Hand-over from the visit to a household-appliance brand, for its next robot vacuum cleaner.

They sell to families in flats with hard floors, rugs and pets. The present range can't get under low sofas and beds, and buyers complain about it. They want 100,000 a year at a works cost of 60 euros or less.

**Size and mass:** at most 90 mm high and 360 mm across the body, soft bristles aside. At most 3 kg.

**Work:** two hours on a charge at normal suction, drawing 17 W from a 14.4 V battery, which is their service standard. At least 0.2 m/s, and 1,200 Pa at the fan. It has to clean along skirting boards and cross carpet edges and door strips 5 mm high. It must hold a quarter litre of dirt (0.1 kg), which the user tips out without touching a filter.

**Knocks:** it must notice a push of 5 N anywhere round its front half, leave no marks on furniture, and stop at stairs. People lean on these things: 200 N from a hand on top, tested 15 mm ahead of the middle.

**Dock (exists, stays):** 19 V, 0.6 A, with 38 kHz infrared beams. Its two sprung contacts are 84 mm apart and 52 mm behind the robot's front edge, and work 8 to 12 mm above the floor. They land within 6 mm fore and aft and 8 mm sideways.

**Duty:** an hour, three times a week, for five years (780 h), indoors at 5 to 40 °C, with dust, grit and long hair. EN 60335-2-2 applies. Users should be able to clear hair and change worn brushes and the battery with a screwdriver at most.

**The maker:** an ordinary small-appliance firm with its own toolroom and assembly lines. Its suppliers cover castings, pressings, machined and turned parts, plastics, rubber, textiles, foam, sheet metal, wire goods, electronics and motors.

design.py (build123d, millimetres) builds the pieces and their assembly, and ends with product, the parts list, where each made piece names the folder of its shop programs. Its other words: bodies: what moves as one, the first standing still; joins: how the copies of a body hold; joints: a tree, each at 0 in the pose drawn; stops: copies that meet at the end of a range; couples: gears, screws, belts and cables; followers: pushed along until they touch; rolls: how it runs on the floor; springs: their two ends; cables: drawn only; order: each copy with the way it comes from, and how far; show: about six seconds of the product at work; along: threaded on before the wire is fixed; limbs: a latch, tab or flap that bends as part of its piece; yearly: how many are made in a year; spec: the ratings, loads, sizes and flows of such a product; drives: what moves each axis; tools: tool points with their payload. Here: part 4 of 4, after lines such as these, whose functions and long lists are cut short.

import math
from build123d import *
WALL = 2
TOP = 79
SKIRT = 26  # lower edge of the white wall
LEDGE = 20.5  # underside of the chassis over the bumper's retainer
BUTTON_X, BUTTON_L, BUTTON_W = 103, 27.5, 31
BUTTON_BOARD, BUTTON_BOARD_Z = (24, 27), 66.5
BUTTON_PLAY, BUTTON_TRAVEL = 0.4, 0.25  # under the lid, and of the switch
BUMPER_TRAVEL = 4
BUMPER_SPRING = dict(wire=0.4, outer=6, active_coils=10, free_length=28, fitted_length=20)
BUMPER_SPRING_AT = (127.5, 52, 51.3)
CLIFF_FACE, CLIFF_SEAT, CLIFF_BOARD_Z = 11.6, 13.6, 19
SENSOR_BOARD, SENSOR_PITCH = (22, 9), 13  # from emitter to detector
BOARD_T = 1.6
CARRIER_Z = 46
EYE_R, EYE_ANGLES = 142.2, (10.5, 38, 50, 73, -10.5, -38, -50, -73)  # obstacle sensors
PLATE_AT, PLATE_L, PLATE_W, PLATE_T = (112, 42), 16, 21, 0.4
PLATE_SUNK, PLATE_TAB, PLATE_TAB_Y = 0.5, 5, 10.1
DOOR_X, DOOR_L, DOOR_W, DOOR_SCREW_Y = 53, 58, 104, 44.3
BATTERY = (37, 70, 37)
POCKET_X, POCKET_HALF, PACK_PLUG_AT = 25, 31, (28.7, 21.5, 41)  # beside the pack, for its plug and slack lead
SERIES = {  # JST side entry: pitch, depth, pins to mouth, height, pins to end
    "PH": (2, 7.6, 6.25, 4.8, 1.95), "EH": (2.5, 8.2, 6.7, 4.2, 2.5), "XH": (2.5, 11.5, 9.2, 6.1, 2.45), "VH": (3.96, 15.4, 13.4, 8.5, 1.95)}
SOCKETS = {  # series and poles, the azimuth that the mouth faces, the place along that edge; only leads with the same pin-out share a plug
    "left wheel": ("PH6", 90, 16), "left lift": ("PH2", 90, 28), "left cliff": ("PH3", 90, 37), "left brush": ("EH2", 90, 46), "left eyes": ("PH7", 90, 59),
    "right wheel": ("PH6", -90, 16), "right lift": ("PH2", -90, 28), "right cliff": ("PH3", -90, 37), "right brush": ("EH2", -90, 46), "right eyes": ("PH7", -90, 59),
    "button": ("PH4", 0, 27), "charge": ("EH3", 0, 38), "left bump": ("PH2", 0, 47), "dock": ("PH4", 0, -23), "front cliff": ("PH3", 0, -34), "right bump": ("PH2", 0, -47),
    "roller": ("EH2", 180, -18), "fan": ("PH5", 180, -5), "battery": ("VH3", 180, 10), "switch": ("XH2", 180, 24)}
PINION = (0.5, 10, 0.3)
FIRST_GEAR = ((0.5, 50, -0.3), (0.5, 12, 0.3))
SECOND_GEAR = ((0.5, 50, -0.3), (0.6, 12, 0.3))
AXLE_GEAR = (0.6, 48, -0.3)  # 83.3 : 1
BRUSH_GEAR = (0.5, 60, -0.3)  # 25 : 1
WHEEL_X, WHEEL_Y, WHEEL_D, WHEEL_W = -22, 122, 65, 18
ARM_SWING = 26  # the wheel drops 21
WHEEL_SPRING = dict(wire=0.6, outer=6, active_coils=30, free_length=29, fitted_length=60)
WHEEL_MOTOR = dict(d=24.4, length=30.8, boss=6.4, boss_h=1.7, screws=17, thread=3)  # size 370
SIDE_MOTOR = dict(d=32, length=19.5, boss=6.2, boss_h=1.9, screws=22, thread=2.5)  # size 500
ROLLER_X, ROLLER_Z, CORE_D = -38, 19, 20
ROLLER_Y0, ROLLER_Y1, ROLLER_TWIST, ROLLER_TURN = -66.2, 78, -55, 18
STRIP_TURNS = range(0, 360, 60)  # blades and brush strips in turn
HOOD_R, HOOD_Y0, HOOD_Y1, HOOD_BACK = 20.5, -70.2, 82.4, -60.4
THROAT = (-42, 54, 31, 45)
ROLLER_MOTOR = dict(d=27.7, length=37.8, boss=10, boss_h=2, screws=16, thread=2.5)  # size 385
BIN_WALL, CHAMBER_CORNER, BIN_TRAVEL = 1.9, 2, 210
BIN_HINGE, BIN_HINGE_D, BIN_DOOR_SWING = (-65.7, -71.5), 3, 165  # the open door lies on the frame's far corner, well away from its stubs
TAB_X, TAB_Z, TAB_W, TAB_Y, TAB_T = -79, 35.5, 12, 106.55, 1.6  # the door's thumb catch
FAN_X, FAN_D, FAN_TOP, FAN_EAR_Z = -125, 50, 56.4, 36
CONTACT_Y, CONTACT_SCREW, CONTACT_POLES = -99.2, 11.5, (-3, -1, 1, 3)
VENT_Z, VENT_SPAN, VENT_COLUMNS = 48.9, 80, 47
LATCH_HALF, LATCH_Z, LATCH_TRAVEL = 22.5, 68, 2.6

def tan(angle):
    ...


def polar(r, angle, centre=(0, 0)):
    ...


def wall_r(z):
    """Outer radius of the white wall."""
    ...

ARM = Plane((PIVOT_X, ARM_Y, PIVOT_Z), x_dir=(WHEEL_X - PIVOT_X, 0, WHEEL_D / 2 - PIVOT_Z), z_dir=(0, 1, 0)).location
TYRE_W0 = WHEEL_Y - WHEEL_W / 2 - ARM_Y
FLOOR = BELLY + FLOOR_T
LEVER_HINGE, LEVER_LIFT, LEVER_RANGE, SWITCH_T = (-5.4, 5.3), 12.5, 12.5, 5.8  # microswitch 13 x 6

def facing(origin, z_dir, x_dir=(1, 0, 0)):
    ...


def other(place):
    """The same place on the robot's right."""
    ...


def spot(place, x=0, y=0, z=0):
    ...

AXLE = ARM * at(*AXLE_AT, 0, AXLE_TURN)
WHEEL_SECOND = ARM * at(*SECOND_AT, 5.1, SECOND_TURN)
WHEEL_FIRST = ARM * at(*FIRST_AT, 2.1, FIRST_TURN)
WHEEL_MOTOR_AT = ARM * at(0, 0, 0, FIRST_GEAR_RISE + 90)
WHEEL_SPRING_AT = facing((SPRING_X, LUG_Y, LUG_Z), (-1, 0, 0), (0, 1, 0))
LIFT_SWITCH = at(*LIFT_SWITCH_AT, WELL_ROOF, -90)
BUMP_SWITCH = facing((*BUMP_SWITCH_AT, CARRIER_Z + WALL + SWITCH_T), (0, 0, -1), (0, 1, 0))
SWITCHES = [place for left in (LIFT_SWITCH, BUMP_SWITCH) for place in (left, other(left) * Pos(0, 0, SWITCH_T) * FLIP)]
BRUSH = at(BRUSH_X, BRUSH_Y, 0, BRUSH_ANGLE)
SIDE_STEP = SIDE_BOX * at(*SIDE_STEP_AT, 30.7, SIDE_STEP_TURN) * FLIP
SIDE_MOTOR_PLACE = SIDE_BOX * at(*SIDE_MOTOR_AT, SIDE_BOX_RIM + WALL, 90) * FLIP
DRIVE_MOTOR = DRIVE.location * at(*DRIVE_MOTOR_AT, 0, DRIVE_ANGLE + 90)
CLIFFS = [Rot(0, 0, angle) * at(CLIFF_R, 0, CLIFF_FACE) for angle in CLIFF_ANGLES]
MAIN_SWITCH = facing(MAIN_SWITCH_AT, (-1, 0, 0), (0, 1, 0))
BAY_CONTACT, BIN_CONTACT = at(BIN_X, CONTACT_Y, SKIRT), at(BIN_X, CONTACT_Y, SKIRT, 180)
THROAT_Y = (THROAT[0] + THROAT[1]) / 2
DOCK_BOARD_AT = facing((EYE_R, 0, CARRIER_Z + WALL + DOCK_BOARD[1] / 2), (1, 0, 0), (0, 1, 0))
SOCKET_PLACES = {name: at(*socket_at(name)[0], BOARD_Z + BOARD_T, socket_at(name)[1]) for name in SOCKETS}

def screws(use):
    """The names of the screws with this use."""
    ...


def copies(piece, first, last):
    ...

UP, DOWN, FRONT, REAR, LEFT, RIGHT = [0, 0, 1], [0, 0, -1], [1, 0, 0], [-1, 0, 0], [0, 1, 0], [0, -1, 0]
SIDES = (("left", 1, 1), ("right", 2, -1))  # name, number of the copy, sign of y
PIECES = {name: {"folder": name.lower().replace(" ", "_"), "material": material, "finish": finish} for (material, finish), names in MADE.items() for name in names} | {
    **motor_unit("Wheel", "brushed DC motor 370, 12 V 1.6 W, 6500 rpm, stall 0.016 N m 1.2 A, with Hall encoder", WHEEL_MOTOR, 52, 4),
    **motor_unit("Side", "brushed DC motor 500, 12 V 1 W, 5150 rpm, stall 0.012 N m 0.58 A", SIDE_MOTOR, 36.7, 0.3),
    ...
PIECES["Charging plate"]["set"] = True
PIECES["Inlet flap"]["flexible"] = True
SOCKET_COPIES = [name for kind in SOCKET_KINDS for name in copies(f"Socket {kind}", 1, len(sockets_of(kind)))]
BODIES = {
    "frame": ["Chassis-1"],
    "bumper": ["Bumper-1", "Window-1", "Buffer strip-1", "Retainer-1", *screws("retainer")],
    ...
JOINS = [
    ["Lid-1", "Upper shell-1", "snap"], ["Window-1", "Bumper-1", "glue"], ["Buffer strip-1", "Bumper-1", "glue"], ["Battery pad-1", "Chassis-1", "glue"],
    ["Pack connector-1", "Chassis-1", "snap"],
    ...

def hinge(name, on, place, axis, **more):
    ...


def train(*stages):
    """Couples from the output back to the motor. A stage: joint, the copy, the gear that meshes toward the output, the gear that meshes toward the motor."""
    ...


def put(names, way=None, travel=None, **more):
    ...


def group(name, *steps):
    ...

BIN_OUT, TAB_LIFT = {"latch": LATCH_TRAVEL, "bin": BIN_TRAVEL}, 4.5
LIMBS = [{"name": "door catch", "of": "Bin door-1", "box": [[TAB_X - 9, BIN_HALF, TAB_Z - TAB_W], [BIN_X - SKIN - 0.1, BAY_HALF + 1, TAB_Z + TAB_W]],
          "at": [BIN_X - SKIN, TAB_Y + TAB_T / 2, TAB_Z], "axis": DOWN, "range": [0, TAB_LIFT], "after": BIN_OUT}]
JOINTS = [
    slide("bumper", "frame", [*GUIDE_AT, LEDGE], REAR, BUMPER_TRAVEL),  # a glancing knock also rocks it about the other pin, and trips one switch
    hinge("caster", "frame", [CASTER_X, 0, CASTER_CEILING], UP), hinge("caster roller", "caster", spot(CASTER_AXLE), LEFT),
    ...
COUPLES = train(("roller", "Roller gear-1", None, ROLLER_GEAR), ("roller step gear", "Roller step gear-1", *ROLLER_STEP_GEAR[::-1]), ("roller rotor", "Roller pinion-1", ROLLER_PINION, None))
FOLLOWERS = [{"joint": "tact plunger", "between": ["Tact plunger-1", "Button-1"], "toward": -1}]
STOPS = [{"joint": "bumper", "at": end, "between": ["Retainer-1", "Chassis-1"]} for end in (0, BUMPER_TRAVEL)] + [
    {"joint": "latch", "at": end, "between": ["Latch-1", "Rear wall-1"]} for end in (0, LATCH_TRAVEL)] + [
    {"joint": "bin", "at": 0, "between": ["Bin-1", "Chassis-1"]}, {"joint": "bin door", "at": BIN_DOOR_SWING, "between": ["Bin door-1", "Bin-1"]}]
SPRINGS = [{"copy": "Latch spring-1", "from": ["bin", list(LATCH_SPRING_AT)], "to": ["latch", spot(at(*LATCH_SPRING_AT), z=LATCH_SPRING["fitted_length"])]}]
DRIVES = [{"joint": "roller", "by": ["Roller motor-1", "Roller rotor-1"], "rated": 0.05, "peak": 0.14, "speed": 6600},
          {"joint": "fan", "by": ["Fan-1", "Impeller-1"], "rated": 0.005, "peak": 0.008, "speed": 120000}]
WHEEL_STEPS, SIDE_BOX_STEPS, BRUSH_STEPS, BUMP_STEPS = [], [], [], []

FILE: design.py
for side, n, sign in SIDES:
    here = (lambda place: place) if sign > 0 else other
    out, inward = [0, sign, 0], [0, -sign, 0]
    case, cover, housing = (f"{side.title()} {piece}-1" for piece in ("gear case", "gear cover", "wheel housing"))
    pins, tufts = copies("Wheel gear pin", 2 * n - 1, 2 * n), copies("Tuft", 3 * n - 2, 3 * n)
    arm, wheel, brush, sweep = f"{side} arm", f"{side} wheel", f"{side} brush", [0, 0, -sign]
    BODIES |= {
        arm: [case, cover, f"Wheel motor-{n}", *pins, *screws(f"{side} arm"), *screws(f"{side} wheel motor")],
        wheel: [f"Axle gear-{n}", f"Wheel hub-{n}", f"Tyre-{n}", *screws(wheel)],
        f"{wheel} second gear": [f"Second gear-{n}"], f"{wheel} first gear": [f"First gear-{n}"], f"{wheel} rotor": [f"Wheel rotor-{n}", f"Pinion-{n}"],
        brush: [f"Brush gear-{n}", f"Brush hub-{n}", f"Felt washer-{n}", *tufts, *screws(brush)],
        f"{brush} gear": [f"First gear-{n + 2}"], f"{brush} rotor": [f"Side rotor-{n}", f"Pinion-{n + 2}"],
        f"{side} lift lever": [f"Microswitch lever-{n}"], f"{side} bump lever": [f"Microswitch lever-{n + 2}"]}
    JOINS += [[f"Pinion-{n}", f"Wheel rotor-{n}", "press"], [f"Pinion-{n + 2}", f"Side rotor-{n}", "press"], *[[name, case, "press"] for name in pins],
              [f"Side gear pin-{n}", f"Side gear case-{n}", "press"], [f"Tyre-{n}", f"Wheel hub-{n}", "overmould"], *[[f"Brush hub-{n}", name, "overmould"] for name in tufts],
              [f"Microswitch-{n}", housing, "snap"], [f"Microswitch-{n + 2}", "Sensor carrier-1", "snap"]]
    JOINTS += [
        hinge(arm, "frame", spot(here(ARM)), RIGHT, range=[0, ARM_SWING], lifted=True), hinge(wheel, arm, spot(here(AXLE), z=TYRE_W0 + WHEEL_W / 2), LEFT),
        hinge(f"{wheel} second gear", arm, spot(here(WHEEL_SECOND)), LEFT), hinge(f"{wheel} first gear", arm, spot(here(WHEEL_FIRST)), LEFT), hinge(f"{wheel} rotor", arm, spot(here(ARM)), LEFT),
        hinge(brush, "frame", spot(here(BRUSH), z=LEDGE), sweep), hinge(f"{brush} gear", "frame", spot(here(SIDE_STEP)), sweep), hinge(f"{brush} rotor", "frame", spot(here(SIDE_MOTOR_PLACE)), sweep),
        hinge(f"{side} lift lever", "frame", spot(SWITCHES[n - 1], *LEVER_HINGE, SWITCH_T / 2), [0, 0, -sign], range=[0, LEVER_RANGE]),
        hinge(f"{side} bump lever", "frame", spot(SWITCHES[n + 1], *LEVER_HINGE, SWITCH_T / 2), [0, 0, sign], range=[0, LEVER_RANGE])]
    COUPLES += train((wheel, f"Axle gear-{n}", None, AXLE_GEAR), (f"{wheel} second gear", f"Second gear-{n}", *SECOND_GEAR[::-1]),
                     (f"{wheel} first gear", f"First gear-{n}", *FIRST_GEAR[::-1]), (f"{wheel} rotor", f"Pinion-{n}", PINION, None))
    COUPLES += train((brush, f"Brush gear-{n}", None, BRUSH_GEAR), (f"{brush} gear", f"First gear-{n + 2}", *FIRST_GEAR[::-1]), (f"{brush} rotor", f"Pinion-{n + 2}", PINION, None))
    FOLLOWERS += [{"joint": f"{side} lift lever", "between": [f"Microswitch lever-{n}", case], "toward": -1}, {"joint": f"{side} bump lever", "between": [f"Microswitch lever-{n + 2}", "Bumper-1"], "toward": -1}]
    STOPS += [{"joint": arm, "at": 0, "between": [case, housing]}, {"joint": arm, "at": ARM_SWING, "between": [case, "Chassis-1"]}]
    seat = here(facing(BUMPER_SPRING_AT, FRONT, LEFT))
    SPRINGS += [{"copy": f"Wheel spring-{n}", "from": [arm, spot(here(WHEEL_SPRING_AT))], "to": ["frame", spot(here(WHEEL_SPRING_AT), z=WHEEL_SPRING["fitted_length"])]},
                {"copy": f"Bumper spring-{n}", "from": ["frame", spot(seat)], "to": ["bumper", spot(seat, z=BUMPER_SPRING["fitted_length"])]}]
    DRIVES += [{"joint": wheel, "by": [f"Wheel motor-{n}", f"Wheel rotor-{n}"], "rated": 0.15, "peak": 0.6, "speed": 468},
               {"joint": brush, "by": [f"Side motor-{n}", f"Side rotor-{n}"], "rated": 0.04, "peak": 0.2, "speed": 1020}]
    WHEEL_STEPS += [
        group(f"{wheel} and tyre", put(f"Wheel hub-{n}"), put(f"Tyre-{n}", out, 25)),
        group(arm, put(case), put([f"Wheel motor-{n}", f"Wheel rotor-{n}"], inward, 20), put(screws(f"{wheel} motor"), out, 25), put(f"Pinion-{n}", out, 20), put(pins, out, 20),
              put(f"First gear-{n}", out, 20), put(f"Second gear-{n}", out, 20), put(f"Axle gear-{n}", out, 20), put(cover, out, 25), put(screws(arm), inward, 20),
              put(f"@{wheel} and tyre", out, 20), put(screws(wheel), out, 15)),
        put(f"@{arm}", UP, 70), put(housing, UP, 50), put(screws(f"{side} housing"), UP, 45), put([f"Microswitch-{n}", f"Microswitch lever-{n}"], UP, 20), put(f"Wheel spring-{n}", UP, 20)]
    SIDE_BOX_STEPS += [
        group(f"{brush} motor", put(f"Side gear cover-{n}"), put([f"Side motor-{n}", f"Side rotor-{n}"], UP, 15), put(screws(f"{side} side motor"), DOWN, 15), put(f"Pinion-{n + 2}", DOWN, 15)),
        group(f"{brush} gearbox", put(f"Side gear case-{n}"), put(f"Side gear pin-{n}", UP, 15), put(f"Brush gear-{n}", UP, 25), put(f"First gear-{n + 2}", UP, 15), put(f"@{brush} motor", UP, 15)),
        put(f"@{brush} gearbox", UP, 60), put(screws(f"{side} side box"), UP, 45)]
    BUMP_STEPS += [put([f"Microswitch-{n + 2}", f"Microswitch lever-{n + 2}"], UP, 20), put(f"Bumper spring-{n}", FRONT, 25)]
    BRUSH_STEPS += [put(f"Felt washer-{n}", DOWN, 25), group(brush, put(tufts), put(f"Brush hub-{n}", UP, 20)), put(f"@{brush}", DOWN, 25), put(screws(brush), DOWN, 25)]

radial = lambda turn: spot(Rot(0, -ROLLER_TURN - turn, 0), 1)
ORDER = [
    put("Chassis-1"), put(copies("Charging plate", 1, 2), DOWN, 15), put("Pack connector-1", DOWN, 45),
    *[step for k in (1, 2, 3) for step in (
        group(f"cliff sensor {k}", put(f"Cliff housing-{k}"), put(copies("Cliff lens", 2 * k - 1, 2 * k), DOWN, 10), put(f"Sensor board-{k}", UP, 10)), put(f"@cliff sensor {k}", UP, 50))],
    group("caster", put("Caster cup-1"), put("Caster stem-1", DOWN, 45), group("caster roller", put("Caster roller-1"), put("Caster axle-1", LEFT, 30)), put("@caster roller", DOWN, 25)),
    put("@caster", DOWN, 45), put("Stem clip-1", REAR, 15),
    group("roller drive", put("Roller gear case-1"), put(["Drive bearing outer-1", "Drive bearing inner-1"], RIGHT, 25), put(["Roller motor-1", "Roller rotor-1"], LEFT, 20),
          put(screws("roller motor"), RIGHT, 20), put("Roller pinion-1", RIGHT, 15), put("Roller gear pin-1", RIGHT, 20), put("Roller gear-1", RIGHT, 35),
          put("Roller step gear-1", RIGHT, 15), put("Roller gear cover-1", RIGHT, 10), put(screws("drive cover"), RIGHT, 15)),
    group("roller unit", put("Roller housing-1"), put("@roller drive", RIGHT, 50), put(screws("drive"), RIGHT, 25), put(["Main switch-1", "Main rocker-1"], REAR, 25), put("Throat seal-1", REAR, 10)),
    put("@roller unit", UP, 60), put(screws("hood"), UP, 55), put("Spring contacts-1", UP, 45), put(screws("bay contact"), UP, 50),
    *WHEEL_STEPS, *SIDE_BOX_STEPS,
    put("Sensor carrier-1", UP, 30), put(screws("carrier"), UP, 30), put([*copies("Sensor board", 4, 11), "Dock board-1"], UP, 25), *BUMP_STEPS,
    group("main board", put("Main board-1"), put(SOCKET_COPIES, UP, 10)), put("@main board", UP, 20), put(screws("board"), UP, 20),
    group("fan", put(["Fan-1", "Impeller-1"]), put(copies("Grommet", 1, 3), UP, 25), put("Fan seal-1", UP, 10)),
    group("rear wall", put("Rear wall-1"), put("Latch spring-1", UP, 25), put("Latch-1", FRONT, 25)),
    group("bin deck", put("Bin deck-1"), put("Cover seal-1", UP, 10), put("Filter mesh-1", UP, 15), put("Filter foam-1", UP, 15), put("Pleated filter-1", UP, 15)),
    group("bin door", put("Bin door-1"), put("Inlet flap-1", REAR, 15)),
    group("bin", put("Bin-1"), put("Door seal-1", FRONT, 10), put("Contact pads-1", path=[[-3, 0, 0], [0, 0, 50]]), put(screws("bin contact"), UP, 50),
          put("@fan", UP, 55), put(copies("Washer", 1, 3), UP, 40), put(screws("fan"), UP, 45), put("@rear wall", REAR, 60), put(screws("rear wall"), FRONT, 15),
          put("@bin door", UP, 55, turn={"at": [*BIN_HINGE, TAB_Z], "axis": DOWN, "angle": 90}), put("@bin deck", UP, 25), put("Bin cover-1", UP, 25)),
    put("@bin", REAR, BIN_TRAVEL),
    group("button board", put("Button board-1"), put(["Tact switch-1", "Tact plunger-1"], UP, 10)),
    group("upper shell", put("Upper shell-1"), put("@button board", UP, 20), put(screws("button board"), UP, 20)), put("@upper shell", UP, 55), put(screws("shell"), DOWN, 60),
    group("bumper", put("Bumper-1"), put("Window-1", FRONT, 150), put("Buffer strip-1", FRONT, 150)), put("@bumper", FRONT, 160), put("Retainer-1", DOWN, 35), put(screws("retainer"), DOWN, 40),
    put("Button-1", UP, 15), put("Lid-1", UP, 20),
    put("Battery pad-1", DOWN, 55), put("Battery-1", DOWN, 55), put("Battery door-1", DOWN, 20), put(screws("door"), DOWN, 25),
    group("bearing cap", put("Bearing cap-1"), put(["Idler bearing outer-1", "Idler bearing inner-1"], RIGHT, 10)),
    group("roller", put("Roller core-1"), *[put([f"Bristle back-{k + 1}", f"Bristles-{k + 1}"], radial(turn), 25) for k, turn in enumerate(STRIP_TURNS[1::2])],
          *[put(f"Roller blade-{k + 1}", radial(turn), 25) for k, turn in enumerate(STRIP_TURNS[::2])],
          *[put(f"Roller rail-{k + 1}", radial(turn + 30), 25) for k, turn in enumerate(STRIP_TURNS)],
          put("Drive plug-1", RIGHT, 15), put("Idler plug-1", LEFT, 15), put("Idler pin-1", LEFT, 15), put("@bearing cap", LEFT, 15)),
    put("@roller", path=[[0, 4.2, 0], [0, 0, -45]]),
    group("guard", put("Roller guard-1"), put("Guard lip-1", DOWN, 10)), put("@guard", DOWN, 30), *BRUSH_STEPS]


def pole(name, k, out=0):
    """Where the k-th wire leaves a plug on the main board, counted along x or y; or so far out from there."""
    kind, way, _ = SOCKETS[name]
    pitch, _, mouth, height, _ = SERIES[kind[:2]]
    return spot(SOCKET_PLACES[name], mouth + 2 + out, (k - (int(kind[2]) - 1) / 2) * pitch * (1 if way in (0, -90) else -1), height / 2)


def lead(d, colour, *corners, on="frame", ends_on=None):
    """A lead that runs straight from corner to corner, and round each at four diameters."""
    points = [Vector(corner) for corner in corners]
    ways = [(b - a).normalized() for a, b in zip(points, points[1:])]
    through = [(points[0], ways[0])]
    for corner, a, b in zip(points[1:], ways, ways[1:]):
        half = a.get_angle(b) / 2
        reach, rise = 4 * d * tan(half), 4 * d * (math.hypot(1, tan(half)) - 1)
        through += [(corner - a * reach, a), *[(corner + (b - a).normalized() * rise, (a + b).normalized())] * (half > 20), (corner + b * reach, b)]
    if ends_on:  # the last bend hangs free, and takes up the arm's swing
        through = through[:-2]
    stations = [(on, *station) for station in through] + [(ends_on or on, points[-1], ways[-1])]
    return {"d": d, "finish": f"{colour} plastic", "through": [[body, [round(v, 2) for v in place], [round(v, 3) for v in way]] for body, place, way in stations]}


def from_plug(name, k, out, d, colour, *corners, **more):
    return lead(d, colour, pole(name, k), pole(name, k, out), *corners, **more)

def on_the_right(cable):
    flipped = lambda v: [v[0], -v[1], v[2]]
    return {**cable, "through": [[body.replace("left", "right"), flipped(place), flipped(way)] for body, place, way in cable["through"]]}


def terminal(motor, place, k, out=0):
    return spot(place, 0.33 * motor["d"] * (2 * k - 1), 0, -motor["length"] - 3 - out)


POWER, MOTOR_WIRE, SIGNAL, LOOM = 1.5, 1.2, 1, 1.4  # AWG 20, AWG 24, AWG 28, three or four thin cores in a sleeve
eye = lambda angle: [(*polar(r, angle), CARRIER_Z + WALL + SENSOR_BOARD[1] / 2) for r in (130, EYE_R)]
cliff = lambda k, z: [spot(CLIFFS[k], 1, 0, height - CLIFF_FACE) for height in (z, CLIFF_BOARD_Z + BOARD_T)]
encoder = lambda k: [spot(WHEEL_MOTOR_AT, x, 1.4 * (2.5 - k), -WHEEL_MOTOR["length"] - 5) for x in (22, 10.3)]
lift_tab = lambda k: [spot(LIFT_SWITCH, -5.08 * k, y, z) for y, z in ((26.4 + 2 * k, 9.2), (-4.2, 9.2), (-4.2, 3.5))]
bump_tab = lambda k: [spot(BUMP_SWITCH, 5.08 * (k - 1), y, SWITCH_T / 2) for y in (-16.4 - 2 * k, -5)]
pack_plug = lambda k, z: (PACK_PLUG_AT[0], PACK_PLUG_AT[1] + 3 * (k - 1), z)
contact = lambda place, k, z: [spot(place, 5.5, CONTACT_POLES[k], height) for height in (z - SKIRT, 5)]
plate_tab = lambda side: [(PLATE_AT[0], side * (PLATE_AT[1] - PLATE_TAB_Y + 1.2), z) for z in (44, FLOOR + PLATE_T)]

WHEEL_WIRES = [(MOTOR_WIRE, "red"), (MOTOR_WIRE, "black"), (SIGNAL, "orange"), (SIGNAL, "brown"), (SIGNAL, "yellow"), (SIGNAL, "blue")]  # from pin 1, which is in front on the left
wheel_lead = lambda wires: [from_plug("left wheel", k, 25 - 1.5 * k, *wire, (12 + 2 * k, 79 - 1.5 * k, 51), *encoder(k), ends_on="left arm") for k, wire in enumerate(wires)]
LEFT_LEADS = [
    *[from_plug("left lift", k, 14 - 2 * k, SIGNAL, "white", (43.5 + 2 * k, 86, 65), *lift_tab(k)) for k in (0, 1)],
    from_plug("left cliff", 1, 9, LOOM, "grey", (47.5, 82, 62.5), (47.5, 124, 60), (47.5, 124, 36), *cliff(1, 36)),
    from_plug("left eyes", 0, 10, LOOM, "grey", (51, 113, 62), *eye(EYE_ANGLES[3])),
    from_plug("left eyes", 1.7, 10, LOOM, "grey", (72, 86, 62.5), *eye(EYE_ANGLES[2])),
    from_plug("left eyes", 3.3, 9, LOOM, "grey", (84, 75, 62.5), *eye(EYE_ANGLES[1])),
    from_plug("left eyes", 5, 7, LOOM, "grey", (80, 67, 64), (101, 67, 65), (114, 32, 61), *eye(EYE_ANGLES[0])),
    *[from_plug("left bump", k, 21 - 3 * k, SIGNAL, "green", *bump_tab(k)) for k in (0, 1)]]
brush_terminal = lambda k: terminal(SIDE_MOTOR, SIDE_MOTOR_PLACE, k, -0.3)
brush_lead = lambda rear, front: [from_plug("left brush", 0, 8, MOTOR_WIRE, rear, (50, 69, 57), brush_terminal(0)), from_plug("left brush", 1, 6, MOTOR_WIRE, front, (62, 65, 57), brush_terminal(1))]
MOTOR_LEADS = [  # red goes to opposite terminals of the two side motors, so that both brushes sweep inward
    *wheel_lead(WHEEL_WIRES[::-1]), *brush_lead("red", "black"), *map(on_the_right, wheel_lead(WHEEL_WIRES) + brush_lead("black", "red"))]

# Rails:  14.4 V from the pack, through its 7 A plug, a 10 A socket, a 6.3 A fuse and a 45 A MOSFET whose gate the main switch holds; 1.2 A at normal suction,
#         2.2 A at full, 6 A with every drive at its limit. The 12 V motors are pulsed.
#         3.3 V, 0.6 A from the step-down converter, for the processor, radio, gyroscope, sensors and encoders; two diodes feed it from the pack or from the dock.
#         19 V, 0.6 A from the dock, through the two charging plates, a diode and a MAX1873T charger, which by itself holds 0.5 A and 16.8 V within 0.75 %, also into a flat pack.
#         The processor stops it when the current has tailed off, or the pack's thermistor is out of range. It feeds the 14.4 V rail, so that the main switch parts the pack from it too.
# Wheel motors, 1.2 A stalled: an H-bridge DRV8871 each, which limits at 0.8 A and also brakes; six-wire lead "wheel" with the two Hall encoder tracks.
# Side brush motors, 0.58 A stalled: a low-side MOSFET with diode, shunt and a 0.2 A resettable fuse each; pair "brush".
# Roller motor: a low-side MOSFET with diode and shunt, cut off at 2 A; pair "roller".
# Fan, 1 A, with its own driver: a high-side MOSFET; four wires "fan" to the spring contacts, and from the pads in the bin: supply, ground, speed command,
#         and speed pulses, which come in through a diode and also tell that the bin is in. The pads face the pins, so their poles count from the other end.
# Three cliff and eight obstacle sensors: steady 3.3 V, a pulsed emitter return and an analogue input each, read lit and dark; looms "cliff" and "eyes".
# Two 38 kHz receivers for the dock's beams: an input each; loom "dock".
# Bumper and lift switches: an input each; pairs "bump" and "lift". Lifting the robot or pressing the button (four wires "button") stops every drive; the main switch cuts them from the pack.
CABLES = LEFT_LEADS + [on_the_right(cable) for cable in LEFT_LEADS] + MOTOR_LEADS + [
    from_plug("charge", 2, 12, MOTOR_WIRE, "red", *plate_tab(1)),
    from_plug("charge", 0, 8, MOTOR_WIRE, "black", (90, 23, 55), (90, -22, 55), *plate_tab(-1)),
    # The button's lead lies in a service loop, so that it can be plugged in with the shell held 120 above its place
    *[from_plug("button", k, 15, SIGNAL, colour, *[(x, y, 56 - 1.5 * k) for x, y in ((121, 23), (121, -12), (94, -12), (94, 9 - 3.6 * k), (BUTTON_X + 9, 9 - 3.6 * k))],
                (BUTTON_X + 9, 9 - 3.6 * k, BUTTON_BOARD_Z)) for k, colour in enumerate(("red", "white", "blue", "black"))],
    from_plug("dock", 1.5, 14, LOOM, "grey", (124, -19, 54), *[spot(DOCK_BOARD_AT, 5, -5.4, z) for z in (-12, 0)]),
    from_plug("front cliff", 1, 14, LOOM, "grey", (120, -16, 41.5), *cliff(0, 41.5)),
    from_plug("roller", 0, 9.7, MOTOR_WIRE, "red", terminal(ROLLER_MOTOR, DRIVE_MOTOR, 0, 17), terminal(ROLLER_MOTOR, DRIVE_MOTOR, 0)),
    from_plug("roller", 1, 25, MOTOR_WIRE, "black", terminal(ROLLER_MOTOR, DRIVE_MOTOR, 1, 9), terminal(ROLLER_MOTOR, DRIVE_MOTOR, 1)),
    *[from_plug("switch", k, 12 - 3 * k, MOTOR_WIRE, "red", *[spot(MAIN_SWITCH, 5 * (1 - k), 0, z) for z in (-32 - 3 * k, -16.5)]) for k in (0, 1)],
    *[cable for k, colour in enumerate(("red", "black", "yellow")) for cable in (
        from_plug("battery", k, 15 + 2 * k, POWER, colour, (-15 - 2 * k, pack_plug(k, 0)[1], 55), pack_plug(k, 55), pack_plug(k, PACK_PLUG_AT[2] + 7)),
        lead(POWER, colour, pack_plug(k, PACK_PLUG_AT[2] - 8), pack_plug(k, 17.4 - 1.6 * k), *[(PACK_PLUG_AT[0], -23 - 1.6 * k, z) for z in (17.4 - 1.6 * k, 29.4 + 1.6 * k)],
             *[(x, 6, 29.4 + 1.6 * k) for x in (PACK_PLUG_AT[0], DOOR_X - BATTERY[0] / 2)]))],  # slack, to lift the pack out and unplug it
    *[cable for k, colour in enumerate(("red", "black", "yellow", "blue")) for cable in (
        from_plug("fan", k, 32 + k, MOTOR_WIRE, colour, (-45 - 2 * k, -26, 62.5), (-49 - 2 * k, -72, 62.5), *contact(BAY_CONTACT, k, 58)),
        lead(MOTOR_WIRE, colour, *contact(BIN_CONTACT, 3 - k, 38 + 2 * k)[::-1], (-114, -101, 35 + 2 * k), (-134, -72, 29 + 2 * k), (-137, -26, 24 + 2 * k),
             (*polar(15, 235, (FAN_X, 0)), 24 + 2 * k), on="bin"))]]
product = {
    "name": "Robot vacuum cleaner, 325 mm, with two side brushes and a rear bin",
    "yearly": 100000,
    "pieces": PIECES, "bodies": BODIES, "joins": JOINS, "joints": JOINTS, "stops": STOPS, "couples": COUPLES, "followers": FOLLOWERS, "limbs": LIMBS, "springs": SPRINGS,
    "drives": DRIVES, "cables": CABLES, "order": ORDER,
    "rolls": {"along": FRONT, "wheels": [["left wheel", "Tyre-1"], ["right wheel", "Tyre-2"], ["caster roller", "Caster roller-1"]]},
    "tools": [{"on": "Bin-1", "at": [-85, 0, 30], "payload_kg": 0.1}],  # a full bin
    "show": [{"move": {"button": BUTTON_TRAVEL}, "seconds": 0.3}, {"move": {"button": 0, "caster": 180}, "seconds": 0.5},
             {"move": {"roll": 300, "left brush": 1080, "right brush": 1080, "roller": 2160, "fan": 3600}, "seconds": 2.5, "steady": True},
             {"move": {"bumper": BUMPER_TRAVEL}, "seconds": 0.2},
             {"move": {"bumper": 0, "caster": 0, "roll": 150, "left brush": 1440, "right brush": 1440, "roller": 2880, "fan": 4800}, "seconds": 1.2},
             {"move": {"latch": LATCH_TRAVEL}, "seconds": 0.3}, {"move": {"bin": BIN_TRAVEL}, "seconds": 1},
             {"move": {"door catch": TAB_LIFT}, "seconds": 0.2}, {"move": {"bin door": 80}, "seconds": 0.7}],
    "spec": {"size": [None, None, TOP], "grams": 2650, "volts": 14.4, "watts": 17, "run_hours": 2,  # at normal suction
             "loads": [{"on": "Lid-1", "newtons": 200, "way": DOWN, "at": [15, 0, TOP]}],  # a hand that leans on it
             "flows": [{"of": "air", "in": [ROLLER_X - HOOD_R, THROAT_Y, THROAT[2] + 7], "out": [-wall_r(VENT_Z) + 5, 0, VENT_Z]}]},
}
